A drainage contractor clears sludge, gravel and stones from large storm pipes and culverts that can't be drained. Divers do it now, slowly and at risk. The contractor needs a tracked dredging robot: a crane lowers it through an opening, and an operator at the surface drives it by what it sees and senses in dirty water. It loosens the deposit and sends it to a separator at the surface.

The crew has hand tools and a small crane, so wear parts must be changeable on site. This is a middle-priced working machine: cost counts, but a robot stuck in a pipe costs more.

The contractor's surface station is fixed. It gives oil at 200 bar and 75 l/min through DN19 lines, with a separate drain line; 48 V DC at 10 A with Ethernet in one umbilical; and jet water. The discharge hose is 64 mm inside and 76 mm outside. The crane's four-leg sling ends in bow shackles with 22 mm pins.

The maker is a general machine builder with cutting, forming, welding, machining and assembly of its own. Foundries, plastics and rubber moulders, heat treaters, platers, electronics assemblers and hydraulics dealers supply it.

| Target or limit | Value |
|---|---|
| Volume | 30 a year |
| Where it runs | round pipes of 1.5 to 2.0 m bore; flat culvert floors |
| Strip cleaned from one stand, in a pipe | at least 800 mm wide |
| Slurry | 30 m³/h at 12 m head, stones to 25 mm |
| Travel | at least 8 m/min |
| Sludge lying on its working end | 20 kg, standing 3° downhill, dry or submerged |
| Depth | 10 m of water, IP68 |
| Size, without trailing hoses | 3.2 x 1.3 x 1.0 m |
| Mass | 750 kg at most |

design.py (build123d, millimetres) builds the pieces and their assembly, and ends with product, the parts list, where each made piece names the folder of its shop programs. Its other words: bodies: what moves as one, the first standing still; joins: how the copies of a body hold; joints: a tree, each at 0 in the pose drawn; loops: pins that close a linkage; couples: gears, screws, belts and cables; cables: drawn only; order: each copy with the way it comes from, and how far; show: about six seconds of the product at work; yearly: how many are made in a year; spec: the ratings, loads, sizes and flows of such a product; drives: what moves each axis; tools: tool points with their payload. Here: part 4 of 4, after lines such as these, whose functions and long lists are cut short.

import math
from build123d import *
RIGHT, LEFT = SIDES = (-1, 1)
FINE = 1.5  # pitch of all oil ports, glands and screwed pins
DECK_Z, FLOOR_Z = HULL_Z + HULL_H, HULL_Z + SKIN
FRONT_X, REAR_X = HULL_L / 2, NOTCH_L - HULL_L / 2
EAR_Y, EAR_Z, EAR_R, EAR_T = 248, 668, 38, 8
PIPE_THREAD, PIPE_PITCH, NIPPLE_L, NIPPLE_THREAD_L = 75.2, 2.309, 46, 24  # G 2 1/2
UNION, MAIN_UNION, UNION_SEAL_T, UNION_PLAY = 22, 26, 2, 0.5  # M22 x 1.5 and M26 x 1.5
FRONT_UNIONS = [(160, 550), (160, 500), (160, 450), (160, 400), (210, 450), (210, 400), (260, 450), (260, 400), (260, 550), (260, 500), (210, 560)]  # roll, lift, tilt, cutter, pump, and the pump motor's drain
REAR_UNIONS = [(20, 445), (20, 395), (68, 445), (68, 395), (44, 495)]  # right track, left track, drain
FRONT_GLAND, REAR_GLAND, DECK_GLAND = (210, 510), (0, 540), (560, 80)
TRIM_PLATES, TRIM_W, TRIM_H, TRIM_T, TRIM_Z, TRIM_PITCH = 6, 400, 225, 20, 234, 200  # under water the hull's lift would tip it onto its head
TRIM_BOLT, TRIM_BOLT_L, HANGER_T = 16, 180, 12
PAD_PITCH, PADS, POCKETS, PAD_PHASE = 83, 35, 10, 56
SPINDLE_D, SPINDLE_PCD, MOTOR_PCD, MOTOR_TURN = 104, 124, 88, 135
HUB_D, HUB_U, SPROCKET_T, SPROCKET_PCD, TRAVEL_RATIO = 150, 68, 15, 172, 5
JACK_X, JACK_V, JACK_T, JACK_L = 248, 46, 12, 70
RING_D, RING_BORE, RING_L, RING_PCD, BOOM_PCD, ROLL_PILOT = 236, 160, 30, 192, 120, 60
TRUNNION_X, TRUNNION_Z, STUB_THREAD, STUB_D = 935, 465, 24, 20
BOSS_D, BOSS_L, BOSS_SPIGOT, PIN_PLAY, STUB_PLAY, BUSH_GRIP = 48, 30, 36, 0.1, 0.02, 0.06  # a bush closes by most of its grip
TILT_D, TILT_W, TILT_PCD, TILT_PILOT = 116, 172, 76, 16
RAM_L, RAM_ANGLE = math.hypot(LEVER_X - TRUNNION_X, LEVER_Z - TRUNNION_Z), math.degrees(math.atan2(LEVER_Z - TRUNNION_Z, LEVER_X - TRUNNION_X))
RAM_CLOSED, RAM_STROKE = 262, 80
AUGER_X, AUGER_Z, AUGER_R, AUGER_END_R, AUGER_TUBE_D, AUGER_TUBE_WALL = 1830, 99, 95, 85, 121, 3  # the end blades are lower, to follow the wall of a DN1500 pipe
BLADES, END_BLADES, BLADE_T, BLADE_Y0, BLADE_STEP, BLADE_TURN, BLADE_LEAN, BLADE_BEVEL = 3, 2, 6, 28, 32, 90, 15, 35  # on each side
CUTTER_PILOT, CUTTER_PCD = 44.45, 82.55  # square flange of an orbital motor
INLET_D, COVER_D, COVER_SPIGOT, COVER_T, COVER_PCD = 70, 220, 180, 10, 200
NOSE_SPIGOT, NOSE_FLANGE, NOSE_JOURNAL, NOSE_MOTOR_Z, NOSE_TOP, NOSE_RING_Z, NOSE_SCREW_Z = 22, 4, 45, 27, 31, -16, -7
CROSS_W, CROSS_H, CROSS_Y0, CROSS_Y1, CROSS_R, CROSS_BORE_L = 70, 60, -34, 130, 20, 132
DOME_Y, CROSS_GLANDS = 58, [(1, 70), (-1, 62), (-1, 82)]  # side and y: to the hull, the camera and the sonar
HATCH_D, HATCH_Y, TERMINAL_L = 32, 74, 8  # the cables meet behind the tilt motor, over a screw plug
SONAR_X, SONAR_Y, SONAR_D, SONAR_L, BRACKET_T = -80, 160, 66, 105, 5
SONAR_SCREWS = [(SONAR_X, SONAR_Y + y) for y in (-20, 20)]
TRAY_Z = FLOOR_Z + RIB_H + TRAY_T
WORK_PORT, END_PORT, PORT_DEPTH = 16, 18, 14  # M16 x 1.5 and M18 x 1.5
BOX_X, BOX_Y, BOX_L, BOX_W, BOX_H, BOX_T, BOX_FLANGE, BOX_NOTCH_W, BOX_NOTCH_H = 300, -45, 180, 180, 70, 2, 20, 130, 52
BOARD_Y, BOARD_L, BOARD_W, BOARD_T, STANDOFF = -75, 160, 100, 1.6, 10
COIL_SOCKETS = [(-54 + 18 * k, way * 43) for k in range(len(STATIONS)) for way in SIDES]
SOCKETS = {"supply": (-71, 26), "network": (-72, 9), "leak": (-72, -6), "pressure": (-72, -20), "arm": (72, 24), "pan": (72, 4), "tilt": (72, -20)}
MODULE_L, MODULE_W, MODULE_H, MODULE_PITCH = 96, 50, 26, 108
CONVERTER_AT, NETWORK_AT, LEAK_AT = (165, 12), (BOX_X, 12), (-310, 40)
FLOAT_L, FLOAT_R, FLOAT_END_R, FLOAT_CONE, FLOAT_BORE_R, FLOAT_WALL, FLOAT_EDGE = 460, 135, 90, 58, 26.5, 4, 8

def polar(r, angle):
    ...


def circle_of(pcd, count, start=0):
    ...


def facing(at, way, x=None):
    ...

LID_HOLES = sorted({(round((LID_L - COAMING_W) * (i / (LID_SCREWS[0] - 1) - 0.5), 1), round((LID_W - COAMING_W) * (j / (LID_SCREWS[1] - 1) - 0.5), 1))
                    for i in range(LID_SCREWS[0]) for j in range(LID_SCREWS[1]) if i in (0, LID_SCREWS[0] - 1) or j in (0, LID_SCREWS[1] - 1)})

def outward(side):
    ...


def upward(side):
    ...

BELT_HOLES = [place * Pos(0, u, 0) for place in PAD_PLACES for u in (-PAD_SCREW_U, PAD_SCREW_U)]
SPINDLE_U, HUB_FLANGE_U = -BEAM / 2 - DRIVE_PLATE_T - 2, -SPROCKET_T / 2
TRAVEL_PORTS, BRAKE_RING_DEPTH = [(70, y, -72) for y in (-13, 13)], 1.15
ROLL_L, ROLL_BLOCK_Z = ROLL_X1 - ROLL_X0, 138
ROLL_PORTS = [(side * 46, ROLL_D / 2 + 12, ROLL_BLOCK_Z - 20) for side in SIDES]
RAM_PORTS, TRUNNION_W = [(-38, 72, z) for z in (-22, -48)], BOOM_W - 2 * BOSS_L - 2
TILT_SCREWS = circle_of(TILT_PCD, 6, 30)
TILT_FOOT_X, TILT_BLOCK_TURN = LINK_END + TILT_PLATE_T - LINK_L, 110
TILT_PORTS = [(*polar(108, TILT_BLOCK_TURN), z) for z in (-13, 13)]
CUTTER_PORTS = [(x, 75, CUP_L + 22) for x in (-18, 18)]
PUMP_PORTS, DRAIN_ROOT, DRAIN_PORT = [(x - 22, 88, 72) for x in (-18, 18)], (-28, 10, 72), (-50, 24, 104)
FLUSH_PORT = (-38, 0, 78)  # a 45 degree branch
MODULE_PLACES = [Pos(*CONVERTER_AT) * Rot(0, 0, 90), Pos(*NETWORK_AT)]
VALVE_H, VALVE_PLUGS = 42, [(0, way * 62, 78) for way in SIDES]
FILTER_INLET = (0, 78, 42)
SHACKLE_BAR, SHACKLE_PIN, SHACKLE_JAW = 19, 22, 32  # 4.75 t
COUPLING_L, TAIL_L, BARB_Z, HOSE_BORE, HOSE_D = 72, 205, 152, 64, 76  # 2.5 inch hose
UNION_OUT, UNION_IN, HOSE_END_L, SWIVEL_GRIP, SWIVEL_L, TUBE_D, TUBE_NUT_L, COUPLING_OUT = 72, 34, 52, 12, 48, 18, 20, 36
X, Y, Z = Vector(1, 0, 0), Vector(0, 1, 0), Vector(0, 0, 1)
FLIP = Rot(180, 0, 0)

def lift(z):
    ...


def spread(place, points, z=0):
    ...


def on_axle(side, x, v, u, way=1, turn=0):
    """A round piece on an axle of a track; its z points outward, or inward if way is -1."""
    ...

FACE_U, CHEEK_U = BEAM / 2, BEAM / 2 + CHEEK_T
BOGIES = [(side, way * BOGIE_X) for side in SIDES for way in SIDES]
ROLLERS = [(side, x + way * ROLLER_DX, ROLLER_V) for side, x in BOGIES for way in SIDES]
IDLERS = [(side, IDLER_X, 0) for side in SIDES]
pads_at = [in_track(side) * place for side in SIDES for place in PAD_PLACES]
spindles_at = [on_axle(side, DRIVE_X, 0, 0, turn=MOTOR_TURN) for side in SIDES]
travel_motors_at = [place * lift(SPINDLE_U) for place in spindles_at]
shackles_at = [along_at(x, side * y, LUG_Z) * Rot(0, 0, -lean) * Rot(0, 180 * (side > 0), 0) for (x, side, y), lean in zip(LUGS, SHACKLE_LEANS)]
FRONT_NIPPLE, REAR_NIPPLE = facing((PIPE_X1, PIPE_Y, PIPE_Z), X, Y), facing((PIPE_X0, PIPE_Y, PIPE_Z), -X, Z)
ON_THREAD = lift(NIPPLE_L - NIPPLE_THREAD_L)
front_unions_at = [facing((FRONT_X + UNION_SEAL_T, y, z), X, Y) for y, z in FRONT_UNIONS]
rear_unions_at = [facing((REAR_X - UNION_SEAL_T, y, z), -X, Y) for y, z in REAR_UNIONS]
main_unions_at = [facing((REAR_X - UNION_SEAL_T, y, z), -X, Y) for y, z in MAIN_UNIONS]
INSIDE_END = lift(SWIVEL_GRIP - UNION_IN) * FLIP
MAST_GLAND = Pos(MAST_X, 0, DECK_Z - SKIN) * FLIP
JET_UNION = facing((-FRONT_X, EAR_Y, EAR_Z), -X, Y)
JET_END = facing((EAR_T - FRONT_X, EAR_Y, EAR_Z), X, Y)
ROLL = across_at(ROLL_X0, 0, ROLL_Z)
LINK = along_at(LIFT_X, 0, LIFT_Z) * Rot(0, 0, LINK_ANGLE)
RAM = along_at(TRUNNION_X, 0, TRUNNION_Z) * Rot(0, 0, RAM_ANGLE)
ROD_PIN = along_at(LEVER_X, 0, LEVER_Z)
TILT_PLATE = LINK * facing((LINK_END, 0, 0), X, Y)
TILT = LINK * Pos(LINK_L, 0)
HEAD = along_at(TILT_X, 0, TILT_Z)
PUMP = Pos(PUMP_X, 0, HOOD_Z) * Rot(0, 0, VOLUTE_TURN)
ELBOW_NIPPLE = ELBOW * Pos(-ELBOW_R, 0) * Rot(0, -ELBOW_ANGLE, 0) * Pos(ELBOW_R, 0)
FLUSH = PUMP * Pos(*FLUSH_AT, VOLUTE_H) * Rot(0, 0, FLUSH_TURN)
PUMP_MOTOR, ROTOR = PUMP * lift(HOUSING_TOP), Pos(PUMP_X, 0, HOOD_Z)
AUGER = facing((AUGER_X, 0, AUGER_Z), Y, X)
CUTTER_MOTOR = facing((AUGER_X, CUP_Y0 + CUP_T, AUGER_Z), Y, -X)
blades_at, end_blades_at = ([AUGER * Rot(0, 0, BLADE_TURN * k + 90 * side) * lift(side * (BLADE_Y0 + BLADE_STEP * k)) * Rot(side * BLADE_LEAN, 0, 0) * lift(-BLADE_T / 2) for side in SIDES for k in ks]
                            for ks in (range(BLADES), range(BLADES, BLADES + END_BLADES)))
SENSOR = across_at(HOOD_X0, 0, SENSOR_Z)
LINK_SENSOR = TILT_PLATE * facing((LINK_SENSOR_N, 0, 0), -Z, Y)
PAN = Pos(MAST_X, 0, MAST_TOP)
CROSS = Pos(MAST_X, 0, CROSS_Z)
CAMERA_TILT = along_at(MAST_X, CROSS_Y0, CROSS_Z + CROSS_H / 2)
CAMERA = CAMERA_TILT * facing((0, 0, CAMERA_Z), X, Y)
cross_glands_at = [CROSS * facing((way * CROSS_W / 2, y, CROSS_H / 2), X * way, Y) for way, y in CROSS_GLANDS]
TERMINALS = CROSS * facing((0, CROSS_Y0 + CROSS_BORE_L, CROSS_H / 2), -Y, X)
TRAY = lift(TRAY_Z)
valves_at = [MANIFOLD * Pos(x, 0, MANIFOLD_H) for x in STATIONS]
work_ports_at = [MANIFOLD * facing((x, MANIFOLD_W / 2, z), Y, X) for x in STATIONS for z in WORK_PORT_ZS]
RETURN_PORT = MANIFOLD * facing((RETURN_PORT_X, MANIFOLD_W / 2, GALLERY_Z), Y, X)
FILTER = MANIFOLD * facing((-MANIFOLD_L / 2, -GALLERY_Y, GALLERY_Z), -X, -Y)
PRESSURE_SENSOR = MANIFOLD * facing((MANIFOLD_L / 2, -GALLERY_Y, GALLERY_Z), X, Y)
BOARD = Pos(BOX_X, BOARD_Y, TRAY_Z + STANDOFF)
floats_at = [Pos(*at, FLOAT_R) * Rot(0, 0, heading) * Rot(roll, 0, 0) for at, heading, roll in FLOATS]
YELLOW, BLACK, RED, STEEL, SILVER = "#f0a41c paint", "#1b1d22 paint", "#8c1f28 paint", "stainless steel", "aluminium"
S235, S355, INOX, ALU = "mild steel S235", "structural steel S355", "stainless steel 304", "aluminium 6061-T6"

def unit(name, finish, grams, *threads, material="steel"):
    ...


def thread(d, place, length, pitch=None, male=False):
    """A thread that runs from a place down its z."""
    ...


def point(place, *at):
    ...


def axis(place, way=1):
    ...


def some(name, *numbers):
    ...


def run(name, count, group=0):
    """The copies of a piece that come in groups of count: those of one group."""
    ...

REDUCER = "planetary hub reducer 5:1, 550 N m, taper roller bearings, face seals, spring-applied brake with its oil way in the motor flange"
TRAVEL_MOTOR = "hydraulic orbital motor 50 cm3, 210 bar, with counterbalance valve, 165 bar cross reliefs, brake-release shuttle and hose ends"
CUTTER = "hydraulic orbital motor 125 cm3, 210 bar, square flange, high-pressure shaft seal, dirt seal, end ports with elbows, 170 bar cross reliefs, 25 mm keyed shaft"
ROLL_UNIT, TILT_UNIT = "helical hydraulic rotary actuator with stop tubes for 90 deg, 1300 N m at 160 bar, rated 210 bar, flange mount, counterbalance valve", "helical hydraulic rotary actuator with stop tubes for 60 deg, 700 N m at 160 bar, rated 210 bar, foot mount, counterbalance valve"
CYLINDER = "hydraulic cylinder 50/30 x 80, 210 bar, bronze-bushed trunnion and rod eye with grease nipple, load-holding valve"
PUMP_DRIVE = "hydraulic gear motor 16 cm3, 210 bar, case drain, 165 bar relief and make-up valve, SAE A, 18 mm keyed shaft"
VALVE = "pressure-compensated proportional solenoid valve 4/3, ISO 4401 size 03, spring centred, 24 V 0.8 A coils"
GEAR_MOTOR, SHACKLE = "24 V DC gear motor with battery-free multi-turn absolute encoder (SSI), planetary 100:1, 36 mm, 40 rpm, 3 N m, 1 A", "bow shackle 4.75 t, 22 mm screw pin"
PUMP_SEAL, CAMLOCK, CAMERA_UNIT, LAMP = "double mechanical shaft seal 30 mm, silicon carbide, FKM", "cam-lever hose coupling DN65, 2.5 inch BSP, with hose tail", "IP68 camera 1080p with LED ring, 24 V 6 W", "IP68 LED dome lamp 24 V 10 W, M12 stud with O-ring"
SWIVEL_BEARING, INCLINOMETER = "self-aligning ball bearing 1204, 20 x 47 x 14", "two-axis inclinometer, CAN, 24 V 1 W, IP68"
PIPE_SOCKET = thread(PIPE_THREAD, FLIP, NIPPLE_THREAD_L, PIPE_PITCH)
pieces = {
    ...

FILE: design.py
    "Union": unit("bulkhead union M22 x 1.5, 24 deg cone, with one swivel hose end, 250 bar", STEEL, 220, thread(UNION, Pos(), UNION_IN, FINE, True)),
    "Main union": unit("bulkhead union M26 x 1.5, 24 deg cone, with one swivel hose end DN19, 250 bar", STEEL, 310, thread(MAIN_UNION, Pos(), UNION_IN, FINE, True)),
    "Swivel end": unit("swaged hose end DN10 with swivel nut M22 x 1.5, 24 deg cone, 250 bar", "zinc steel", 100, thread(UNION, FLIP, SWIVEL_GRIP, FINE)),
    "Tube nut": unit("tube nut M26 x 1.5 with cutting ring, ISO 8434-1 L18", "zinc steel", 65, thread(MAIN_UNION, FLIP, SWIVEL_GRIP, FINE)),
    "Hatch plug": unit("screw plug M32 x 1.5 with O-ring, IP68", SILVER, 28, thread(HATCH_D, Pos(), 8, FINE, True), material="aluminium"),
    "Terminal block": unit("push-in terminal block, 12 ways, with adhesive foot", "#8a8c90 plastic", 8, material="PA6"),
    "Hose end": unit("swaged hose end M16 x 1.5 with port seal, DN10, 250 bar", "zinc steel", 100, thread(WORK_PORT, Pos(), 12, FINE, True)),
    "Return coupling": unit("stud coupling M22 x 1.5 with port seal, nut and cutting ring, ISO 8434-1 L18", "zinc steel", 150, thread(UNION, Pos(), 12, FINE, True)),
    "Jet hose end": unit("swaged hose end M22 x 1.5 female, DN19", YELLOW, 240, thread(UNION, FLIP, UNION_IN - EAR_T, FINE)),
    "Umbilical gland": unit("brass cable gland M20 with O-ring and cord grip, IP68", STEEL, 45, thread(20, Pos(), 8, FINE, True), material="brass"),
    "Front gland": unit("brass cable gland M16 with O-ring and cord grip, IP68", STEEL, 28, thread(16, Pos(), 8, FINE, True), material="brass"),
    "Camera gland": unit("brass cable gland M12 with O-ring and cord grip, IP68", "#55565a paint", 16, thread(12, Pos(), 8, FINE, True), material="brass"),
    "Shackle bow": unit(SHACKLE, "zinc steel", 720, thread(SHACKLE_PIN, lift(-SHACKLE_JAW / 2), SHACKLE_BAR, 2.5)), "Shackle pin": unit(SHACKLE, "zinc steel", 350, thread(SHACKLE_PIN, lift(-SHACKLE_JAW / 2), SHACKLE_BAR, 2.5, True)),
    "Hose coupling": unit("live swivel end of a stainless-braided rubber slurry hose DN65, 2.5 inch BSP", STEEL, 1100, PIPE_SOCKET),
    "Camlock": unit(CAMLOCK, SILVER, 660, PIPE_SOCKET, material="aluminium"), "Hose tail": unit(CAMLOCK, "#33323c plastic", 300, material="PP"),
    "Hose clamp": unit("bolt hose clamp 74 to 79", STEEL, 110), "Hose cuff": unit("end of the spiral discharge hose, 64 x 76", "#1d8a6c plastic", 85, material="PVC"),
    "Elbow": unit("butt-weld elbow 76.1 x 4, 60 deg, short radius", RED, 475, material=S235),
    "Flush valve": unit("backflush check valve M22 x 1.5, with port seal and hose end", STEEL, 420, thread(UNION, Pos(), 13, FINE, True)),
    "Track belt": unit("steel-cord rubber track belt 170 x 83 x 35, with tapped cross bars", "black rubber", 14000, *[thread(8, place, 15) for place in BELT_HOLES], material="rubber"),
    "Reducer spindle": unit(REDUCER, BLACK, 4500, *[thread(8, at * FLIP, 16) for at in spread(Pos(), circle_of(SPINDLE_PCD, 8, 22.5), -FACE_U)], *[thread(8, at * FLIP, 14) for at in spread(Pos(), circle_of(MOTOR_PCD, 4, 45), SPINDLE_U)]),
    "Reducer hub": unit(REDUCER, BLACK, 7500, *[thread(8, at, 12) for at in spread(Pos(), circle_of(SPROCKET_PCD, POCKETS), HUB_FLANGE_U)]), "Reducer sun": unit(REDUCER, "steel", 480),
    "Travel motor": unit(TRAVEL_MOTOR, BLACK, 3100), "Travel motor shaft": unit(TRAVEL_MOTOR, "steel", 240),
    "Roll actuator": unit(ROLL_UNIT, "#20232c paint", 28000, *[thread(12, at * FLIP, 22) for at in spread(Pos(), circle_of(RING_PCD, 8, 22.5))]),
    "Roll flange": unit(ROLL_UNIT, "#20232c paint", 13000, *[thread(12, at, 16) for at in spread(Pos(), circle_of(BOOM_PCD, 12, 15), ROLL_L)]),
    "Lift cylinder": unit(CYLINDER, YELLOW, 4300), "Lift rod": unit(CYLINDER, "chrome", 2150),
    "Tilt actuator": unit(TILT_UNIT, BLACK, 9500), "Tilt shaft": unit(TILT_UNIT, BLACK, 5500, *[thread(10, facing((*at, way * TILT_W / 2), Z * way), 14) for at in TILT_SCREWS for way in SIDES]),
    "Cutter motor": unit(CUTTER, BLACK, 5100, *[thread(10, at * FLIP, 17) for at in spread(Pos(), circle_of(CUTTER_PCD, 4, 45))]), "Cutter shaft": unit(CUTTER, "steel", 1000),
    "Pump motor": unit(PUMP_DRIVE, "#7b7f96 paint", 3200), "Pump motor shaft": unit(PUMP_DRIVE, "steel", 400),
    "Gear motor": unit(GEAR_MOTOR, "steel", 409, *[thread(3, at, 7) for at in spread(Pos(), circle_of(28, 4, 45))]), "Gear motor shaft": unit(GEAR_MOTOR, "steel", 11),
    "Camera": unit(CAMERA_UNIT, "#26272b paint", 220, material="aluminium"), "Camera window": unit(CAMERA_UNIT, "clear", 8, material="glass"),
    "Lamp base": unit(LAMP, "#4a4c50 paint", 90, thread(12, Pos(), 7, FINE, True), material="aluminium"), "Lamp dome": unit(LAMP, "chrome", 25, material="glass"),
    "Sonar": unit("scanning sonar, 24 V 5 W, 300 m rated", "#242327 plastic", 520, *[thread(5, Pos(0, y - SONAR_Y) * FLIP, 10) for _, y in SONAR_SCREWS], material="acetal"),
    "Inclinometer": unit(INCLINOMETER, SILVER, 150, material="aluminium"), "Link inclinometer": unit(INCLINOMETER, BLACK, 150, material="aluminium"),
    **{name: unit(f"{VALVE}, {flow}", "#2c4a78 paint", 2000) for name, flow in (("Valve", "4 l/min"), ("Arm valve", "2 l/min"), ("Cutter valve", "20 l/min"), ("Pump valve", "40 l/min, motor spool"))},
    "Filter": unit("line pressure filter 80 l/min, 250 bar, M22 x 1.5, with port seal and tube coupling L18", "#2c4a78 paint", 1700, thread(UNION, Pos(), 12, FINE, True)),
    "Pressure sensor": unit("oil pressure and temperature sensor 250 bar, M18 x 1.5, 24 V", STEEL, 110, thread(END_PORT, Pos(), 12, FINE, True)),
    "Leak sensor": unit("water leak probe M12, 24 V", "black plastic", 35, thread(12, Pos(), 27, FINE, True), material="PA6"),
    "Converter": unit("DC-DC converter 48 V to 24 V, 360 W, potted, with 10 A input fuse and current limit", SILVER, 290, material="aluminium"),
    "Network module": unit("Ethernet switch with video encoder and CAN gateway, 24 V 6 W", "#30343a paint", 190, material="aluminium"),
}
pieces["Stub pin"]["threads"] = [thread(STUB_THREAD, lift(-2.5), BOSS_L - 2.5, FINE, True)]
for name in ("Pin boss", "Auger boss"):
    pieces[name]["threads"] = [thread(STUB_THREAD, Pos(), BOSS_L, FINE)]
for name in ("Pipe nipple", "Elbow nipple"):
    pieces[name]["threads"] = [thread(PIPE_THREAD, lift(NIPPLE_L), NIPPLE_THREAD_L, PIPE_PITCH, True)]
pieces["Fork bridge"]["threads"] = [thread(12, lift(JACK_T), JACK_T)]


def hinge(name, on, moves, place, limits=None, way=1, **more):
    return {"name": name, "type": "hinge", "on": on, "moves": moves, "at": point(place), "axis": axis(place, way), **({"range": limits} if limits else {}), **more}


def joined(how, host, *others):
    return [[other, host, how] for other in others]


def put(copies, way=Z, travel=100):
    return {"put": [copies] if isinstance(copies, str) else copies, "from": [round(v, 6) for v in (axis(way) if isinstance(way, Location) else way)], "travel": travel}


def put_along(copies, *moves):
    return {"put": [copies] if isinstance(copies, str) else copies, "path": [list(move) for move in moves]}


def group(name, first, *steps):
    return {"group": name, "steps": [{"put": [first]}, *steps]}


bodies = {
    "hull": [],
    "boom": ["Roll flange-1", "Boom back-1", "Boom side-1", "Keeper boom side-1", "Boom top-1", "Boom floor-1", "Boom eye-1", *run("Pin boss", 2), *run("Boom screw", 12), *run("Stub pin", 2), "Pivot pin-1", "Keeper plate-1",
             *run("Keeper screw", 2), *run("Grease nipple", 4)],
    "barrel": ["Lift cylinder-1"],
    "rod": ["Lift rod-1"],
    "link": [*run("Link cheek", 2), *run("Pivot bush", 2), "Rod pin-1", "Rod pin circlip-1", "Tilt plate-1", "Link inclinometer-1", *run("Inclinometer screw", 2, 1), "Tilt actuator-1", *run("Foot screw", 4)],
    "head": ["Tilt shaft-1", *run("Head cheek", 2), *run("Head screw", 12), "Head back-1", "Neck-1", "Hood-1", "Trough-1", *run("Hood rib", 2), "Sump-1", "Suction pipe-1", "Idle hood side-1", "Drive hood side-1",
             "Auger boss-1", "Stub pin-3", "Grease nipple-5", "Auger inner ring-1", "Inclinometer-1", *run("Inclinometer screw", 2), "Motor cup-1", "Cup floor-1", "Cup flange-1", *run("Cup screw", 4), "Cutter motor-1",
             *run("Cutter motor screw", 4), "Volute-1", *run("Volute bolt", 4), *run("Wear plate", 2), *run("Wear plate screw", 6), "Pump cover-1", "Cover O-ring-1", *run("Cover screw", 6), "Bearing housing-1",
             "Housing O-ring-1", "Pilot O-ring-1", *run("Housing screw", 4), "Oil plug-1", *run("Pump outer ring", 2), "Pump circlip-1", *run("Seal seat", 2), "Pump motor-1", *run("Pump motor screw", 2), "Outlet gasket-1",
             "Outlet flange-1", "Elbow-1", "Elbow nipple-1", *run("Outlet bolt", 4), "Hose coupling-2", "Flush valve-1"],
    "impeller": ["Pump shaft-1", *run("Pump inner ring", 2), "Shaft O-ring-1", "Shaft sleeve-1", "Seal head-1", "Impeller key-1", "Impeller-1", "Impeller washer-1", "Impeller screw-1", "Pump motor shaft-1"],
    "auger": [*run("Auger tube", 2), "Drive hub-1", "Auger set screw-1", "Idle hub-1", "Auger outer ring-1", "Auger seal-1", *run("Auger blade", 2 * BLADES), *run("End blade", 2 * END_BLADES), "Cutter shaft-1"],
    "camera yoke": ["Gear motor shaft-1", "Camera outer ring-1", *run("Camera seal", 2), "Hub set screw-1", "Pan hub-1", "Cross body-1", "Terminal block-1", "Hatch plug-1", *run("Cross body screw", 4), "Drive nose-2", "Nose O-ring-2", "Gear motor-2",
                    *run("Gear motor screw", 4, 1), *run("Nose set screw", 2, 1), "Camera inner ring-2", "Lamp base-1", "Lamp dome-1", "Sonar bracket-1", "Sonar-1", *run("Bracket screw", 4), *some("Camera gland", 2, 3, 4)],
    "camera": ["Gear motor shaft-2", "Camera outer ring-2", *run("Camera seal", 2, 1), "Hub set screw-2", "Camera barrel-1", "Camera-1", "Camera window-1", "Camera set screw-1"],
}
joints = [
    hinge("arm roll", "hull", "boom", ROLL, [-45, 45]),
    hinge("arm lift", "boom", "link", LINK, [-28, 39]),  # the ram's whole stroke
    hinge("cylinder swing", "boom", "barrel", RAM, [-5, 8]),
    {"name": "ram", "type": "slide", "on": "barrel", "moves": "rod", "at": point(ROD_PIN), "axis": list(RAM.x_axis.direction), "range": [RAM_CLOSED - RAM_L, RAM_CLOSED + RAM_STROKE - RAM_L]},
    hinge("head tilt", "link", "head", HEAD, [-30, 30]),
    hinge("pump", "head", "impeller", PUMP, way=-1),
    hinge("cutter", "head", "auger", AUGER),
    hinge("camera pan", "hull", "camera yoke", PAN, [-180, 180]),
    hinge("camera tilt", "camera yoke", "camera", CAMERA_TILT, [-90, 90]),
]
couples = []
# Roll, lift and tilt have no friction brake: load-holding valves lock their oil; the lift's torque is that of raising
# The controller reads them from the three inclinometers, and keeps the sum of lift and tilt under 40 degrees, for the slurry hose
drives = [
    {"joint": "arm roll", "by": ["Roll actuator-1", "Roll flange-1"], "rated": 1000, "peak": 1300, "speed": 15, "brake": True},
    {"joint": "arm lift", "by": ["Lift cylinder-1", "Lift rod-1"], "rated": 1200, "peak": 1500, "speed": 10, "brake": True},
    {"joint": "head tilt", "by": ["Tilt actuator-1", "Tilt shaft-1"], "rated": 600, "peak": 700, "speed": 10, "brake": True},
    {"joint": "pump", "by": ["Pump motor-1", "Pump motor shaft-1"], "rated": 32, "peak": 37, "speed": 13200},
    {"joint": "cutter", "by": ["Cutter motor-1", "Cutter shaft-1"], "rated": 240, "peak": 280, "speed": 720},
    {"joint": "camera pan", "by": ["Gear motor-1", "Gear motor shaft-1"], "rated": 3, "peak": 5, "speed": 20},
    {"joint": "camera tilt", "by": ["Gear motor-2", "Gear motor shaft-2"], "rated": 3, "peak": 5, "speed": 20},
]

# Welds are MIG fillets, continuous on the hull, and full butt welds on pipes and the auger's tube; stainless goes to steel with 309L wire; cheeks and forks are welded on setting bars 0.2 over what goes between them
# The link and the auger are bored in line after welding; the cup's screws are tightened last, with the auger turning, so that its motor settles in line
# Screws in tapped holes and the stub pins are set with medium threadlocker, which has no join of its own
joins = [
    *joined("weld", "Tub-1", *run("Floor rib", 4), "Front wall-1", "Rear wall-1", *run("Pod wall", 2), "Pod end-1", "Outlet pod end-1", "Deck-1", *run("Lug pad", 2), *run("Lifting lug", 2, 1), *run("Arch", 2), *run("Stringer", 2), "Trim hanger-1"),
    *[[f"Lifting lug-{k}", f"Lug pad-{k}", "weld"] for k in (1, 2)],
    *joined("weld", "Deck-1", "Front wall-1", "Rear wall-1", *run("Pod wall", 2), "Pod end-1", "Outlet pod end-1", "Coaming-1", "Jet ear-1", "Mast pad-1"),
    *joined("weld", "Slurry pipe-1", "Front wall-1", "Rear wall-1", "Outlet pod end-1", *run("Pipe nipple", 2)),
    *joined("weld", "Rear wall-1", *run("Pod wall", 2)), ["Pod end-1", "Pod wall-2", "weld"], ["Outlet pod end-1", "Pod wall-1", "weld"],
    ["Roll ring-1", "Front wall-1", "weld"], *joined("weld", "Mast foot-1", "Mast pad-1", "Mast-1"),
    *joined("weld", "Arch-1", *some("Arch pad", 1, 3), *run("Stringer", 2)), *joined("weld", "Arch-2", *some("Arch pad", 2, 4), *run("Stringer", 2)),
    ["Pin boss-1", "Boom side-1", "weld"], ["Pin boss-2", "Keeper boom side-1", "weld"], ["Auger boss-1", "Idle hood side-1", "weld"],
    *joined("weld", "Lid-1", *run("Lid rib", 3)),
    *joined("weld", "Boom back-1", "Boom side-1", "Keeper boom side-1", "Boom floor-1"), ["Boom eye-1", "Boom top-1", "weld"],
    *[join for side in ("Boom side-1", "Keeper boom side-1") for join in joined("weld", side, "Boom top-1", "Boom floor-1")],
    *joined("weld", "Tilt plate-1", *run("Link cheek", 2)), *joined("weld", "Head back-1", "Neck-1", *run("Head cheek", 2)),
    *joined("weld", "Hood-1", "Head back-1", "Idle hood side-1", "Drive hood side-1", "Trough-1", *run("Hood rib", 2), "Sump-1", "Suction pipe-1"),
    *joined("weld", "Trough-1", "Idle hood side-1", "Drive hood side-1", *run("Hood rib", 2)), *joined("weld", "Sump-1", *run("Hood rib", 2)), *joined("weld", "Motor cup-1", "Cup floor-1", "Cup flange-1"),
    *[join for n in (0, 1) for join in joined("weld", f"Auger tube-{n + 1}", "Drive hub-1", *run("Auger blade", BLADES, n), *run("End blade", END_BLADES, n))], ["Idle hub-1", "Auger tube-1", "weld"],
    *joined("weld", "Elbow-1", "Outlet flange-1", "Elbow nipple-1"), *[[f"Arch dowel-{k + 1}", f"Inner bogie cheek-{k + 1}", "press"] for k in range(len(BOGIES))], ["Terminal block-1", "Cross body-1", "glue"],

    ["Pivot bush-1", "Link cheek-1", "press"], ["Pivot bush-2", "Link cheek-2", "press"], *joined("press", "Idle hub-1", "Auger outer ring-1", "Auger seal-1"),
    *joined("press", "Pump shaft-1", *run("Pump inner ring", 2)), ["Seal seat-1", "Pump cover-1", "press"], ["Seal seat-2", "Bearing housing-1", "press"], ["Seal head-1", "Shaft sleeve-1", "press"],
    *joined("press", "Pan hub-1", "Camera outer ring-1", *run("Camera seal", 2)), *joined("press", "Camera barrel-1", "Camera outer ring-2", *run("Camera seal", 2, 1)),
    ["Rod pin-1", "Link cheek-1", "press"], ["Rod pin circlip-1", "Rod pin-1", "snap"], ["Pump circlip-1", "Bearing housing-1", "snap"],
    ["Camera inner ring-1", "Drive nose-1", "press"], ["Camera inner ring-2", "Drive nose-2", "press"], ["Hose cuff-1", "Hose tail-1", "press"], *joined("clamp", "Hose cuff-1", *run("Hose clamp", 2)),
]

order = [
    {"put": ["Tub-1"]}, put(run("Floor rib", 4), Z, 260), put("Arch-1", -Z), put("Arch-2", -Z), put(run("Stringer", 2), -Z, 320), put("Trim hanger-1", -Z, 40), *[put(f"Arch pad-{k + 1}", outward(side), 40) for k, (side, _) in enumerate(BOGIES)],
    put(["Front wall-1", "Rear wall-1"], Z, 260), put(run("Pod wall", 2), Z, 260), put(["Pod end-1", "Outlet pod end-1"], -X, 40), put("Slurry pipe-1", X, 1300), put("Pipe nipple-1", X, 30), put("Pipe nipple-2", -X, 30),
    put("Deck-1"), put("Coaming-1"), put(run("Lug pad", 2), Z, 40), put(run("Lifting lug", 4), Z, 60), put("Jet ear-1"), put("Mast pad-1"), put("Mast foot-1"), put("Mast-1"), put("Roll ring-1", X, 40),
]


def wheel(name, kind, k, side):
    """Body, press fits and order of one roller or idler."""
    inner, outer, clips, seals = (run(f"{kind} {part}", 2, k) for part in ("inner ring", "outer ring", "circlip", "seal"))
    bodies[name] = [f"{kind}-{k + 1}", *outer, *seals]
    joins.extend(joined("press", f"{kind}-{k + 1}", *outer, *seals) + joined("press", f"{kind} axle-{k + 1}", *inner) + joined("snap", f"{kind} axle-{k + 1}", *clips))
    out = outward(side)
    return group(name, f"{kind}-{k + 1}", put(f"{kind} axle-{k + 1}", out, 70), put([inner[0], outer[0]], -out, 30), put([inner[1], outer[1]], out, 30),
                 put(clips[0], -out, 20), put(clips[1], out, 20), put(seals[0], -out, 20), put(seals[1], out, 20))


for n, (side, name) in enumerate(zip(SIDES, ("right", "left"))):
    one = lambda piece: f"{piece}-{n + 1}"
    out, up, track = outward(side), upward(side), f"{name} track"
    bodies[f"{name} sprocket"] = [one("Reducer hub"), one("Sprocket"), *run("Sprocket screw", POCKETS, n)]
    bodies[f"{name} rotor"] = [one("Reducer sun"), one("Travel motor shaft")]
    joints += [hinge(track, "hull", f"{name} sprocket", spindles_at[n], way=side), hinge(f"{name} motor", "hull", f"{name} rotor", spindles_at[n], way=side), hinge(f"{name} idler", "hull", f"{name} idler", on_axle(*IDLERS[n], 0), way=side)]
    joints += [hinge(f"roller {k + 1}", "hull", f"roller {k + 1}", on_axle(*ROLLERS[k], 0), way=side) for k in range(4 * n, 4 * n + 4)]
    couples += [{"follows": f"{name} motor", "drive": track, "ratio": TRAVEL_RATIO, "between": [one("Reducer sun"), one("Reducer hub")], "unit": True},
                {"follows": f"{name} idler", "drive": track, "between": [one("Idler"), one("Sprocket")], "belt": one("Track belt")}]
    drives.append({"joint": track, "by": [one("Travel motor"), one("Travel motor shaft")], "rated": 425, "peak": 520, "speed": 65, "brake": True})
    joins += joined("weld", one("Track beam"), one("Drive plate"), one("Jack lug"), *run("Crush tube", 2, n), *run("Bogie cheek", 2, n), *run("Inner bogie cheek", 2, n)) + [join for bar in ("Fork bridge", "Fork strap") for join in joined("weld", one(bar), *run("Fork plate", 2, n))]
    joins += [[f"{cheek}-{k}", f"Bogie cap-{k}", "weld"] for k in (2 * n + 1, 2 * n + 2) for cheek in ("Bogie cheek", "Inner bogie cheek")]
    roller_screws, idler_screws, forks = run("Axle screw", 8, n), run("Axle screw", 2, 8 + n), run("Fork plate", 2, n)
    order += [
        group(f"{name} track unit", one("Track beam"), put(run("Crush tube", 2, n), out, 70), put(one("Jack lug"), up, 30), put(one("Drive plate"), -out, 30), put(run("Inner bogie cheek", 2, n), -out, 30), put(run("Bogie cheek", 2, n), out, 30), put(run("Bogie cap", 2, n), up, 30),
              *[step for k in range(4 * n, 4 * n + 4) for step in (wheel(f"roller {k + 1}", "Roller", k, side), put(f"@roller {k + 1}", -up, 80))],
              put(roller_screws[::2], -out, 30), put(roller_screws[1::2], out, 30),
              group(f"{name} fork", forks[0], put(one("Fork bridge"), up, 30), put(one("Fork strap"), -up, 30), put(forks[1], out, 30),
                    group(f"{name} jack", one("Jack screw"), put(one("Jack nut"), -X, JACK_L)), put(f"@{name} jack", X, JACK_L), wheel(f"{name} idler", "Idler", n, side), put(f"@{name} idler", X, 250), put(idler_screws[0], -out, 30), put(idler_screws[1], out, 30)),
              put(f"@{name} fork", X, 110), put(run("Fork washer", 4, n)[::2], -out, 20), put(run("Fork washer", 4, n)[1::2], out, 20), put(run("Fork bolt", 2, n), out, 110), put(run("Fork nut", 2, n), -out, 30),
              put([one("Reducer spindle"), one("Reducer hub"), one("Reducer sun")], out, 30), put(run("Spindle screw", 8, n), -out, 30),
              {"group": f"{name} motor", "steps": [{"put": [one("Travel motor"), one("Travel motor shaft")]}, put([one("Motor O-ring"), one("Brake O-ring")], out, 30)]},
              put(f"@{name} motor", -out, 40), put(run("Arch dowel", 2, n), -out, 25), put(run("Travel motor screw", 4, n), -out, 110), put(one("Sprocket"), out, 100), put(run("Sprocket screw", POCKETS, n), out, 40),
              {"put": [one("Track belt")], "in_place": "wound"},  # an endless belt, levered on with the idler run back and then tensioned by the jack screw
              *[step for k in range(n * PADS, (n + 1) * PADS) for step in (put(f"Track pad-{k + 1}", pads_at[k], 20), put(run("Pad screw", 2, k), pads_at[k], 45))]),
        put(f"@{name} track unit", out, 300), put(run("Arch screw", 8, n), -out, 25),
    ]


def camera_drive(k, place):
    return group(f"camera drive {k}", f"Drive nose-{k}", put(f"Nose O-ring-{k}", place * FLIP, 12), put([f"Gear motor-{k}", f"Gear motor shaft-{k}"], place * FLIP, 70), put(run("Gear motor screw", 4, k - 1), place, 15))


def camera_cup(k, hub, place):
    return group(f"camera hub {k}", hub, put([f"Camera outer ring-{k}", f"Camera inner ring-{k}"], place * FLIP, 25), *[put(seal, place * FLIP, 20) for seal in run("Camera seal", 2, k - 1)])


def in_front(name):
    return run(name, len(FRONT_UNIONS))


def behind(name):
    return run(name, len(FRONT_UNIONS) + len(REAR_UNIONS))[len(FRONT_UNIONS):]


order += [
    put(run("Trim screw", 2), X, TRIM_BOLT_L + 5), *[put(weight, -X, TRIM_BOLT_L) for weight in run("Trim weight", TRIM_PLATES)], put(run("Trim washer", 2), -X, 55), put(run("Trim nut", 2), -X, 55),
    put(["Roll actuator-1", "Roll flange-1"], X, 30), put_along(run("Bonded seal", 8), -80 * X, 10 * Z, -120 * X, 400 * Z), put_along(run("Roll screw", 8), -80 * X, 10 * Z, -120 * X, 400 * Z),
    put(in_front("Union seal"), X, 15), put([*behind("Union seal"), *run("Main union seal", 2)], -X, 15),
    put(in_front("Union"), X, 60), put("Front gland-1", X, 20), put([*behind("Union"), f"Union-{len(FRONT_UNIONS) + len(REAR_UNIONS) + 1}", *run("Main union", 2), "Umbilical gland-1"], -X, 60),
    put("Jet hose end-1", X, 45), put("Camera gland-1", Z, 20), put_along("Camera gland-5", -15 * Z, -150 * X, 300 * Z),
    put_along(in_front("Union nut"), -50 * X, -120 * X, -60 * Y, 300 * Z), put_along([*behind("Union nut"), *run("Main union nut", 2)], 90 * X, 300 * Z),
    group("equipment", "Tray-1",
          group("valve bank", "Manifold-1", put("Port plug-1", -X, 15), put("Port plug-2", X, 15), put("Filter-1", -X, 20), put("Pressure sensor-1", X, 20), put([*run("Hose end", 14), "Return coupling-1"], Y, 20),
                put([*run("Valve", 2), *run("Arm valve", 3), "Cutter valve-1", "Pump valve-1"], Z, 20), put(run("Valve screw", 28), Z, 60)),
          put("@valve bank", Z, 30), put(run("Manifold screw", 4), -Z, 25), put([*run("Standoff", 6), "Leak sensor-1", "Converter-1", "Network module-1"], Z, 40), put("Driver board-1", Z, 30),
          put([*run("Board screw", 6), *run("Module screw", 4)], Z, 20), put("Control box-1", Z, 80), put(run("Module screw", 4, 1), Z, 20)),
    put("@equipment", Z, 300), put(run("Tray screw", 5), Z, 25),
    put_along(in_front("Swivel end"), -135 * X, -30 * Y, 300 * Z), put_along([*behind("Swivel end"), *run("Tube nut", 2)], 34 * X, 300 * Z),
    group("boom", "Boom back-1", put("Boom floor-1", X, 30), put("Boom side-1", -Y, 30), put("Keeper boom side-1", Y, 30), put("Boom top-1", Z, 30), put("Boom eye-1", Z, 30), put("Pin boss-1", Y, 20), put("Pin boss-2", -Y, 20)),
    put("@boom", X, 30), put(run("Boom screw", 12), X, 30),
    put(["Lift cylinder-1", "Lift rod-1"], X, 420), put("Stub pin-1", -Y, 65), put("Stub pin-2", Y, 65),
    group("link", "Tilt plate-1", put(run("Link cheek", 2), TILT_PLATE * FLIP, 30), put("Pivot bush-1", -Y, 60), put("Pivot bush-2", Y, 60), put("Link inclinometer-1", LINK_SENSOR, 15), put(run("Inclinometer screw", 2, 1), LINK_SENSOR, 20)),
    put("@link", X, 150), put("Pivot pin-1", Y, 220), put("Keeper plate-1", -X, 15), put(run("Keeper screw", 2), Y, 25), put(some("Grease nipple", 1, 3), -Y, 15), put(some("Grease nipple", 2, 4), Y, 15),
    put("Rod pin-1", -Y, 180), put("Rod pin circlip-1", Y, 15),
    put(["Tilt actuator-1", "Tilt shaft-1"], TILT_PLATE, 30), put(run("Foot screw", 4), TILT_PLATE, 35),
    group("head", "Hood-1", put("Suction pipe-1", -Z, 30), put("Trough-1", -Z, 30), put("Sump-1", -Y, 260), put("Hood rib-1", -Y, 120), put("Hood rib-2", Y, 120),
          put("Idle hood side-1", -Y, 30), put("Auger boss-1", -Y, 20), put("Drive hood side-1", Y, 30), put("Head back-1", -X, 30), put("Neck-1", -X, 30), put("Head cheek-1", -Y, 30), put("Head cheek-2", Y, 30),
          put("Inclinometer-1", X, 20), put(run("Inclinometer screw", 2), X, 20),
          put("Volute-1", -Y, 380), put(run("Volute bolt", 4), -Z, 25), put("Wear plate-1", Z, 100), put(run("Wear plate screw", 3), Z, 100),
          group("rotating unit", "Bearing housing-1", put("Seal seat-2", -Z, 30), put("Housing O-ring-1", -Z, 12),
                group("pump spindle", "Pump shaft-1", put(["Pump inner ring-2", "Pump outer ring-2"], -Z, 120), put(["Pump inner ring-1", "Pump outer ring-1"], -Z, 100)),
                put("@pump spindle", Z, 160), put("Pump circlip-1", Z, 45), put("Pilot O-ring-1", Z, 10), put("Shaft O-ring-1", -Z, 45), put("Shaft sleeve-1", -Z, 90), put("Seal head-1", -Z, 80),
                group("pump cover", "Pump cover-1", put("Seal seat-1", Z, 30), put("Cover O-ring-1", -Z, 15), put("Wear plate-2", -Z, 15), put(run("Wear plate screw", 3, 1), -Z, 20)),
                put("@pump cover", -Z, 70), put(run("Housing screw", 4), Z, 110), put("Oil plug-1", PUMP * facing((0, 0, 0), -Y), 15), put("Impeller key-1", X, 15),
                put("Impeller-1", -Z, 40), put("Impeller washer-1", -Z, 30), put("Impeller screw-1", -Z, 30)),
          put("@rotating unit", Z, 90), put(run("Cover screw", 6), Z, 25), put(["Pump motor-1", "Pump motor shaft-1"], Z, 45), put(run("Pump motor screw", 2), Z, 35),
          group("auger", "Drive hub-1", put("Auger tube-1", -Y, 20), put("Auger tube-2", Y, 20), put("Idle hub-1", -Y, 35),
                *[put(f"{name}-{k + 1}", place.x_axis.direction, 30) for name, places in (("Auger blade", blades_at), ("End blade", end_blades_at)) for k, place in enumerate(places)],
                put(["Auger outer ring-1", "Auger inner ring-1"], -Y, 30), put("Auger seal-1", -Y, 15)),
          group("cutter drive", "Motor cup-1", put("Cup floor-1", -Y, 15), put("Cup flange-1", Y, 15), put(["Cutter motor-1", "Cutter shaft-1"], Y, 230), put(run("Cutter motor screw", 4), -Y, 30)),
          put("@auger", (X - Z).normalized(), 220), put("Stub pin-3", -Y, 65), put("Grease nipple-5", -Y, 15), put("@cutter drive", Y, 220), put("Auger set screw-1", X, 50), put(run("Cup screw", 4), Y, 25)),
    put("@head", X, 160), put(run("Head screw", 6), -Y, 25), put(run("Head screw", 6, 1), Y, 25),
    put("Outlet gasket-1", -Y, 140), group("outlet", "Outlet flange-1", put("Elbow-1", Z, 20), put("Elbow nipple-1", ELBOW_NIPPLE, 20)), put("@outlet", -Y, 150),
    put_along(some("Outlet bolt", 3, 4), 26 * Z, -120 * Y), put_along("Outlet bolt-1", 26 * Z, 40 * X, -260 * Y), put_along("Outlet bolt-2", 26 * Z, -130 * X, -220 * Y), put_along("Flush valve-1", 20 * Z, -150 * Y),
    put("Hose coupling-1", X, 35), put("Hose coupling-2", ELBOW_NIPPLE, 35), put(["Camlock-1", "Hose tail-1"], -X, 35), put("Hose cuff-1", -X, 60), put("Hose clamp-1", -X, 60), put("Hose clamp-2", -X, 35),
    put("Lid gasket-1", Z, 15), group("lid", "Lid-1", put(run("Lid rib", 3), -Z, 30)), put("@lid", Z, 150), put(run("Lid screw", len(LID_HOLES)), Z, 25),
    camera_drive(1, PAN), put("@camera drive 1", Z, 110), put("Nose set screw-1", -Y, 15), put("Nose set screw-2", Y, 15),
    camera_cup(1, "Pan hub-1", PAN), put("@camera hub 1", Z, 45), put("Hub set screw-1", Y, 40),
    group("cross body", "Cross body-1", put("Terminal block-1", -Y, 140), put("Sonar bracket-1", -Z, 15), put("Sonar-1", Z, 20), put(run("Bracket screw", 4), -Z, 20), put(["Lamp base-1", "Lamp dome-1"], Z, 15), put("Camera gland-2", X, 15), put(some("Camera gland", 3, 4), -X, 15)),
    put("@cross body", Z, 30), put(run("Cross body screw", 4), Z, 75),
    camera_drive(2, CAMERA_TILT), put("@camera drive 2", -Y, 110), put("Nose set screw-3", -X, 20), put("Nose set screw-4", X, 20), put("Hatch plug-1", -Z, 15),
    camera_cup(2, "Camera barrel-1", CAMERA_TILT), put("@camera hub 2", -Y, 45), put("Hub set screw-2", Z, 40), put(["Camera-1", "Camera window-1"], X, 95), put("Camera set screw-1", -Y, 20),
]
for k, place in enumerate(shackles_at, 1):
    bodies[f"shackle {k}"] = [f"Shackle bow-{k}", f"Shackle pin-{k}"]
    joints.append(hinge(f"shackle {k}", "hull", f"shackle {k}", place, slack=True))
    order += [put(f"Shackle bow-{k}", Z, 100), put(f"Shackle pin-{k}", place, 80)]
for k, place in enumerate(floats_at):
    halves, washers = run("Float half", 2, k), run("Float washer", 8, k)
    order += [put(halves[1], place * FLIP, 60), put(halves[0], place, 60), put(washers[::2], place, 90), put(washers[1::2], place * FLIP, 90), put(run("Float bolt", 4, k), place, 160), put(run("Float nut", 4, k), place * FLIP, 90)]


def line(d, finish, *stops):
    """A hose or cable through stops (body, point) or (body, point, direction)."""
    through = []
    for k, (body, at, *way) in enumerate(stops):
        before, after = (Vector(stops[min(max(i, 0), len(stops) - 1)][1]) for i in (k - 1, k + 1))
        way = Vector(way[0]) if way else (Vector(at) - before).normalized() + (after - Vector(at)).normalized() if 0 < k < len(stops) - 1 else after - before
        through.append([body, [round(v, 1) for v in at], [round(v, 3) for v in way.normalized()]])
    return {"d": d, "finish": finish, "through": through}


def on(body, *points):
    return [(body, at) for at in points]


def leaving(body, place, z):
    return body, point(place, 0, 0, z), axis(place, math.copysign(1, z))


def entering(body, place, z):
    return body, point(place, 0, 0, z), axis(place, -math.copysign(1, z))


def port(body, place, at, way):
    """The end of a hose that enters a port at a point of a piece, against the way that the port faces."""
    return body, point(place, *at), Vector(point(place)) - Vector(point(place, *way))


def inside(union, length=SWIVEL_L):
    return entering("hull", union * INSIDE_END, length)


def terminal(x, z=0):
    return entering("camera yoke", TERMINALS * Pos(x, z), TERMINAL_L)


def tie(d, finish, body, place, width, height):
    """A band round a bundle of hoses."""
    corners = [(width / 2, 0), (0, height / 2), (-width / 2, 0), (0, -height / 2), (width / 2, 0)]
    return line(d, finish, *[(body, point(place, x, y, 0), Vector(point(place, -y, x, 0)) - Vector(point(place))) for x, y in corners])


def socket(at, way=1):
    return "hull", point(BOARD, *at, BOARD_T + 8), Z * way


def box_slot(end, y, z=0):
    return "hull", (BOX_X + end * BOX_L / 2, y, TRAY_Z + BOX_NOTCH_H - 16 + z), X


HOSE, ORANGE = "#202125 rubber", "#e8761e plastic"
roll_out, lift_out, tilt_out, cutter_out, pump_out, drain_out = ([leaving("hull", place, UNION_OUT) for place in front_unions_at[k:k + 2]] for k in range(0, len(FRONT_UNIONS), 2))


def through_floats(y, z):
    """From the front of the first float to the surface side of the second."""
    stops = [("hull", point(place, x, y, z), -place.x_axis.direction) for place in floats_at for x in (FLOAT_L / 2 + 15, -FLOAT_L / 2)]
    return [*stops[:2], ("hull", (-1880 - y, 215 - y, 110 + z)), *stops[2:]]


# Supply: the surface station gives oil (200 bar, 75 l/min, DN19 out and back, and a drain line), flushing water, and 48 V with Ethernet in the orange umbilical; its stop button cuts oil and 48 V, and all valves spring to neutral
# Oil: pump 39, cutter 17 and tracks 6 l/min together; lines, filter, block and valve take 50 bar, which leaves 150 for the 140 that the pump's rated torque needs
# Rails: 48 V, 10 A at most, from the umbilical to the converter and its fuse; 24 V, 15 A at most, from the converter to the board's 10 A fuse; 5 V and 3.3 V from the board's regulators
# Branches of 24 V: coils and camera motors 7.5 A, through a relay that is open in reset and on a fault; network, camera, lamp and sonar by a resetting fuse of 2 A, arm sensors and hull sensors by one of 0.5 A each
# Tracks, roll, lift, tilt, cutter and pump: one valve each, sized for its speed, and two hoses; every coil (0.8 A) has a protected switch and a shunt on the board, which holds its current, and a lead to its plug
# Brakes and counterbalance valves open by oil pressure, the tracks' brakes through the shuttle in each motor; the pump motor's case drain runs through the hull to the surface
# Pan and tilt motors (1 A, with their absolute encoders): the board's two bridges, by the mast cable and the camera cable; camera, lamp and sonar: the terminal block and the camera cable, to the network module
# Pressure sensor and leak probe: the board's inputs; inclinometers on link and head: CAN, by the orange cable along the arm; the hull's is a chip on the board
# The umbilical's Ethernet pairs go on to the network module, and the tilt motor's cores run in the camera cable between deck gland and cross body; one line each
cables = [
    line(76, "stainless steel", leaving("hull", FRONT_NIPPLE * ON_THREAD, COUPLING_L), *on("hull", (863, -208, 548)), *on("boom", (967, -200, 587), (1076, -185, 594)), *on("link", (1179, -181, 554), (1262, -186, 480)),
         entering("head", ELBOW_NIPPLE * ON_THREAD, COUPLING_L)),
    line(HOSE_D, "#1d8a6c plastic", leaving("hull", REAR_NIPPLE * ON_THREAD, TAIL_L), *on("hull", (-985, -195, 510), (-1140, -160, 390), (-1215, -105, 190), (-1130, -10, 52), (-1030, 170, 42), (-1130, 380, 60), (-1150, 500, 210), (-1090, 570, 330), (-1085, 650, 470), (-1125, 710, 600))),
    line(6, "#2f8f6a plastic", ("hull", point(floats_at[0], 10 - FLOAT_L / 2, 11, 20), -floats_at[0].x_axis.direction), *on("hull", (-1680, 130, 150), (-1780, 270, 150), (-1870, 400, 130)),
         ("hull", point(floats_at[1], FLOAT_L / 2 - 10, 11, 20), -floats_at[1].x_axis.direction)),  # the cord that keeps the floats' distance
    line(28, "#3a3536 rubber", leaving("hull", JET_END, 70), *on("hull", (-450, 243, 670), (-363, 212, 664), (-271, 127, 654), (-169, 7, 650), (-66, -78, 650), (50, -126, 650), (172, -118, 650), (270, -57, 650), (354, 38, 650),
         (419, 143, 652), (491, 222, 652), (590, 250, 655), (690, 255, 630), (790, 204, 605)), *on("boom", (895, 155, 590), (1022, 164, 590), (1143, 193, 590)), *on("link", (1299, 203, 580)),
         *on("head", (1440, 175, 545), (1518, 87, 576), (1506, -37, 573), (1476, -111, 487)), port("head", FLUSH, FLUSH_PORT, (FLUSH_PORT[0], 0, FLUSH_PORT[2] - 40))),
    line(14, HOSE, leaving("hull", JET_UNION, UNION_OUT), *on("hull", (-745, 224, 645), (-835, 205, 540), (-945, 200, 330)), *through_floats(0, 17)),
    line(28, HOSE, leaving("hull", main_unions_at[0], UNION_OUT), *on("hull", (-660, -12, 520), (-880, 90, 320)), *through_floats(-12.5, 0)),
    line(28, HOSE, leaving("hull", main_unions_at[1], UNION_OUT), *on("hull", (-665, 68, 520), (-880, 145, 340)), *through_floats(12.5, 0)),
    line(12, ORANGE, ("hull", point(TRAY * MODULE_PLACES[0], 30, 0, MODULE_H + 6), Z), *on("hull", (130, 75, 500), (-100, 90, 560), (-320, 15, 542)), ("hull", (REAR_X + 25, *REAR_GLAND), -X), ("hull", (REAR_X - 35, *REAR_GLAND), -X),
         *on("hull", (-590, 22, 520), (-730, 62, 435), (-900, 125, 290)), *through_floats(-6, -19)),
    line(11, HOSE, leaving("hull", rear_unions_at[-1], UNION_OUT), *on("hull", (-655, 58, 462), (-885, 138, 275)), *through_floats(6, -19)),
    tie(4, "#d8d8d4 plastic", "hull", floats_at[0] * facing((FLOAT_L / 2 + 55, 0, 0), X, Y), 64, 60),
    tie(6, "#2f8f6a plastic", "hull", facing((-1880, 215, 110), (-0.66, 0.75, 0), Z), 60, 68),
    line(TUBE_D, "zinc steel", leaving("hull", main_unions_at[0] * INSIDE_END, TUBE_NUT_L), port("hull", FILTER, FILTER_INLET, Y)),
    line(TUBE_D, "zinc steel", leaving("hull", RETURN_PORT, COUPLING_OUT), ("hull", (-213, 86, 477), Z), ("hull", (-300, 62, 565), -X - 0.25 * Y), inside(main_unions_at[1], TUBE_NUT_L)),
    line(18, HOSE, leaving("hull", front_unions_at[-1] * INSIDE_END, SWIVEL_L), *on("hull", (0, 235, 555), (-215, 180, 525), (-295, 80, 500)), inside(rear_unions_at[-1])),
    *[line(18, HOSE, leaving("hull", work_ports_at[k], HOSE_END_L), ("hull", (point(work_ports_at[k])[0] - 70, 205 + 20 * (k // 2), point(work_ports_at[k])[2]), -X), inside(rear_unions_at[k])) for k in range(4)],
    *[line(18, HOSE, leaving("hull", work_ports_at[4 + k], HOSE_END_L), ("hull", (point(work_ports_at[4 + k])[0] + 110, 215 - 22 * (k // 2), point(work_ports_at[4 + k])[2]), X), inside(front_unions_at[k])) for k in range(10)],
    *[line(18, HOSE, leaving("hull", rear_unions_at[2 * n + k], UNION_OUT), ("hull", (-640 + 22 * k, 20 + 55 * side, 400 - 35 * k)), ("hull", (-690 + 26 * k, side * (130 + 8 * k), 270)),
           port("hull", travel_motors_at[n], TRAVEL_PORTS[k if side == RIGHT else 1 - k], X)) for n, side in enumerate(SIDES) for k in (0, 1)],
    line(9, "#77787a rubber", roll_out[0], *on("hull", (720, 130, 580)), port("hull", ROLL, ROLL_PORTS[1], X)),
    line(9, "#77787a rubber", roll_out[1], *on("hull", (712, 140, 530), (690, 90, 572), (652, 30, 596), (648, -30, 594), (685, -78, 584), (730, -88, 590)), port("hull", ROLL, ROLL_PORTS[0], -X)),
    *[line(18, HOSE, lift_out[k], *on("hull", (775, 165 + 20 * k, 480)), *on("boom", (860 + 25 * k, 150 + 20 * k, 585 + 10 * k), (892, 85 + 12 * k, 622)), port("boom", RAM, RAM_PORTS[k], Y)) for k in (0, 1)],
    line(26, HOSE, tilt_out[0], *on("hull", (790, 190, 490)), *on("boom", (920, 150, 535), (1040, 175, 560), (1105, 120, 612), (1105, 20, 615), (1180, -60, 600)), *on("link", (1290, -85, 570), (1385, -45, 570)), port("link", TILT, TILT_PORTS[1], (*polar(1, TILT_BLOCK_TURN), 0))),
    line(26, HOSE, tilt_out[1], *on("hull", (790, 215, 460)), *on("boom", (920, 175, 505), (1040, 150, 535), (1130, 110, 590), (1200, 25, 592)), *on("link", (1300, 5, 580), (1390, 20, 572)), port("link", TILT, TILT_PORTS[0], (*polar(1, TILT_BLOCK_TURN), 0))),
    *[line(22, HOSE, cutter_out[k], *on("hull", (790, 235, 470 - 40 * k)), *on("boom", (920, 190, 430 - 30 * k), (1100, 210, 310 - 30 * k)), *on("link", (1290, 190, 300 - 30 * k)), *on("head", (1490, 150 + 25 * k, 410 - 15 * k), (1700 - 20 * k, 200 + 14 * k, 385 - 25 * k), (1828 - 34 * k, 214, 280 - 10 * k)),
           port("head", CUTTER_MOTOR, CUTTER_PORTS[k], Y)) for k in (0, 1)],
    *[line(24, "#34343a rubber", pump_out[k], *on("hull", (790, 205, 560 - 28 * k)), *on("boom", (930, 125, 625 - 28 * k), (1175, 115 - 20 * k, 735 - 15 * k)), *on("link", (1375, 110 - 25 * k, 750 - 5 * k)), *on("head", (1545, 125 - 20 * k, 665)),
           port("head", PUMP_MOTOR, PUMP_PORTS[1 - k], (-22, 40, 28))) for k in (0, 1)],
    line(11, HOSE, drain_out[0], *on("hull", (790, 182, 570)), *on("boom", (930, 105, 620), (1175, 92, 740)), *on("link", (1375, 92, 765)), *on("head", (1520, 82, 660)), port("head", PUMP_MOTOR, DRAIN_PORT, Vector(DRAIN_PORT) - Vector(DRAIN_ROOT))),
    tie(10, HOSE, "boom", facing((1175, 104, 730), (0.97, 0, 0.24), Y), 60, 56),
    line(9, ORANGE, socket(SOCKETS["arm"]), box_slot(1, -42, 6), *on("hull", (490, 110, 490)), ("hull", (FRONT_X - 35, *FRONT_GLAND), X), ("hull", (FRONT_X + 35, *FRONT_GLAND), X),
         *on("hull", (760, 200, 505)), *on("boom", (910, 125, 500), (1140, 125, 520)), *on("link", (1330, 110, 530)), *on("head", (1470, 30, 500)), port("head", SENSOR, (0, 32, 14), Y)),
    line(6, HOSE, ("link", (1330, 110, 530), (0.6, -0.3, 0.75)), *on("link", (1375, 60, 585)), port("link", LINK_SENSOR, (0, 32, 14), Y)),
    line(6.5, HOSE, ("hull", point(TRAY * MODULE_PLACES[1], 37, 0, MODULE_H + 4), X), box_slot(1, 8), *on("hull", (530, 60, 490)), ("hull", (*DECK_GLAND, DECK_Z - 30), Z), ("hull", (*DECK_GLAND, DECK_Z + 30), Z),
         *on("hull", (580, 120, 690), (610, 190, 730), (640, 150, 790)), *on("camera yoke", (642, 95, 832)), entering("camera yoke", cross_glands_at[0], 22), entering("camera yoke", cross_glands_at[0], 1), terminal(4)),
    line(6, HOSE, ("camera", point(CAMERA, 0, 0, -46), -X), *on("camera yoke", (445, -80, 842), (430, 0, 835), (445, 54, 842)), entering("camera yoke", cross_glands_at[1], 22), entering("camera yoke", cross_glands_at[1], 1), terminal(-2, 5)),
    line(6, HOSE, ("camera yoke", point(CROSS, SONAR_X, SONAR_Y - SONAR_L / 2, SONAR_D / 2 + 5), -Y), *on("camera yoke", (463, 91, 845)), entering("camera yoke", cross_glands_at[2], 22), entering("camera yoke", cross_glands_at[2], 1), terminal(-9, -3)),
    line(3, HOSE, ("camera yoke", point(CROSS, 0, DOME_Y, CROSS_H - 7), -Z), terminal(8, 7)),
    line(5, HOSE, ("camera yoke", point(CAMERA_TILT, 0, -7, NOSE_MOTOR_Z - 115), Y), terminal(0, -7)),
    line(6, HOSE, socket(SOCKETS["pan"]), box_slot(1, -68, 6), entering("hull", MAST_GLAND, 35), entering("hull", MAST_GLAND, 1), ("hull", point(PAN, 0, -7, NOSE_MOTOR_Z - 115), Z)),
    *[line(5, "#8a8c90 plastic", ("hull", point(place, *plug), Z), ("hull", (point(place)[0] + 35, point(place, *plug)[1] + 3 * k - 9, 575), X), ("hull", (170, point(place, *plug)[1] * 0.6 - 24 + 3 * k - 9, 520)),
           box_slot(-1, BOX_Y - 20 + side * (34 - 5 * k), 7), socket(COIL_SOCKETS[2 * k + n], -1))
      for k, place in enumerate(valves_at) for n, (side, plug) in enumerate(zip(SIDES, VALVE_PLUGS))],
    line(5, HOSE, socket(SOCKETS["tilt"]), box_slot(1, -90, 6), *on("hull", (530, 45, 490)), ("hull", (*DECK_GLAND, DECK_Z - 9), Z)),
    line(6, "#b02020 plastic", ("hull", point(TRAY * MODULE_PLACES[0], -30, 0, MODULE_H + 6), Z), ("hull", (185, -18, 440), X), box_slot(-1, -22, 4), socket(SOCKETS["supply"], -1)),
    line(5, "#2050b0 plastic", ("hull", point(TRAY * MODULE_PLACES[1], -30, 0, MODULE_H + 6), Z), ("hull", (BOX_X - 30, -20, 442), -Y), socket(SOCKETS["network"], -1)),
    line(5, HOSE, leaving("hull", PRESSURE_SENSOR, 50), box_slot(-1, -80), socket(SOCKETS["pressure"], -1)),
    line(5, HOSE, leaving("hull", TRAY * Pos(*LEAK_AT), 50), *on("hull", (-250, 55, 490), (100, 55, 490)), box_slot(-1, -10, 8), socket(SOCKETS["leak"], -1)),
]

product = {
    "name": "Pipe-type tracked dredging robot",
    "yearly": 30,
    "pieces": pieces,
    "bodies": bodies,
    "joins": joins,
    "joints": joints,
    "loops": [{"between": ["rod", "link"], "at": point(ROD_PIN), "axis": axis(ROD_PIN)}],
    "couples": couples,
    "drives": drives,
    "tools": [{"on": "Hood-1", "at": [AUGER_X, 0, AUGER_Z], "payload_kg": 20}],  # sludge on the head
    "cables": cables,
    "order": order,
    "show": [
        {"move": {"right track": 180, "left track": 180, "camera pan": 40, "arm lift": 30, "head tilt": -10}, "seconds": 1.5},
        {"move": {"arm roll": -40, "cutter": 360, "pump": 720, "camera pan": -40, "camera tilt": -25}, "seconds": 1.5},
        {"move": {"arm roll": 40, "cutter": 900, "pump": 1800, "camera pan": 20}, "seconds": 2},
        {"move": {"arm roll": 0, "cutter": 1260, "pump": 2520, "camera pan": 0, "camera tilt": 0}, "seconds": 1},
        {"move": {"right track": 360, "left track": 360, "arm lift": 0, "head tilt": 0, "cutter": 1440, "pump": 2880}, "seconds": 1.5},
    ],
    "spec": {"grams": 580000, "size": [None, None, None], "volts": 48, "ip": 68,
             "flows": [{"of": "water", "bar": 2, "in": point(PUMP, 0, INLET_D / 4, 3), "out": point(ELBOW_NIPPLE, 0, 0, NIPPLE_L - 5), "bore": 25}]},
}
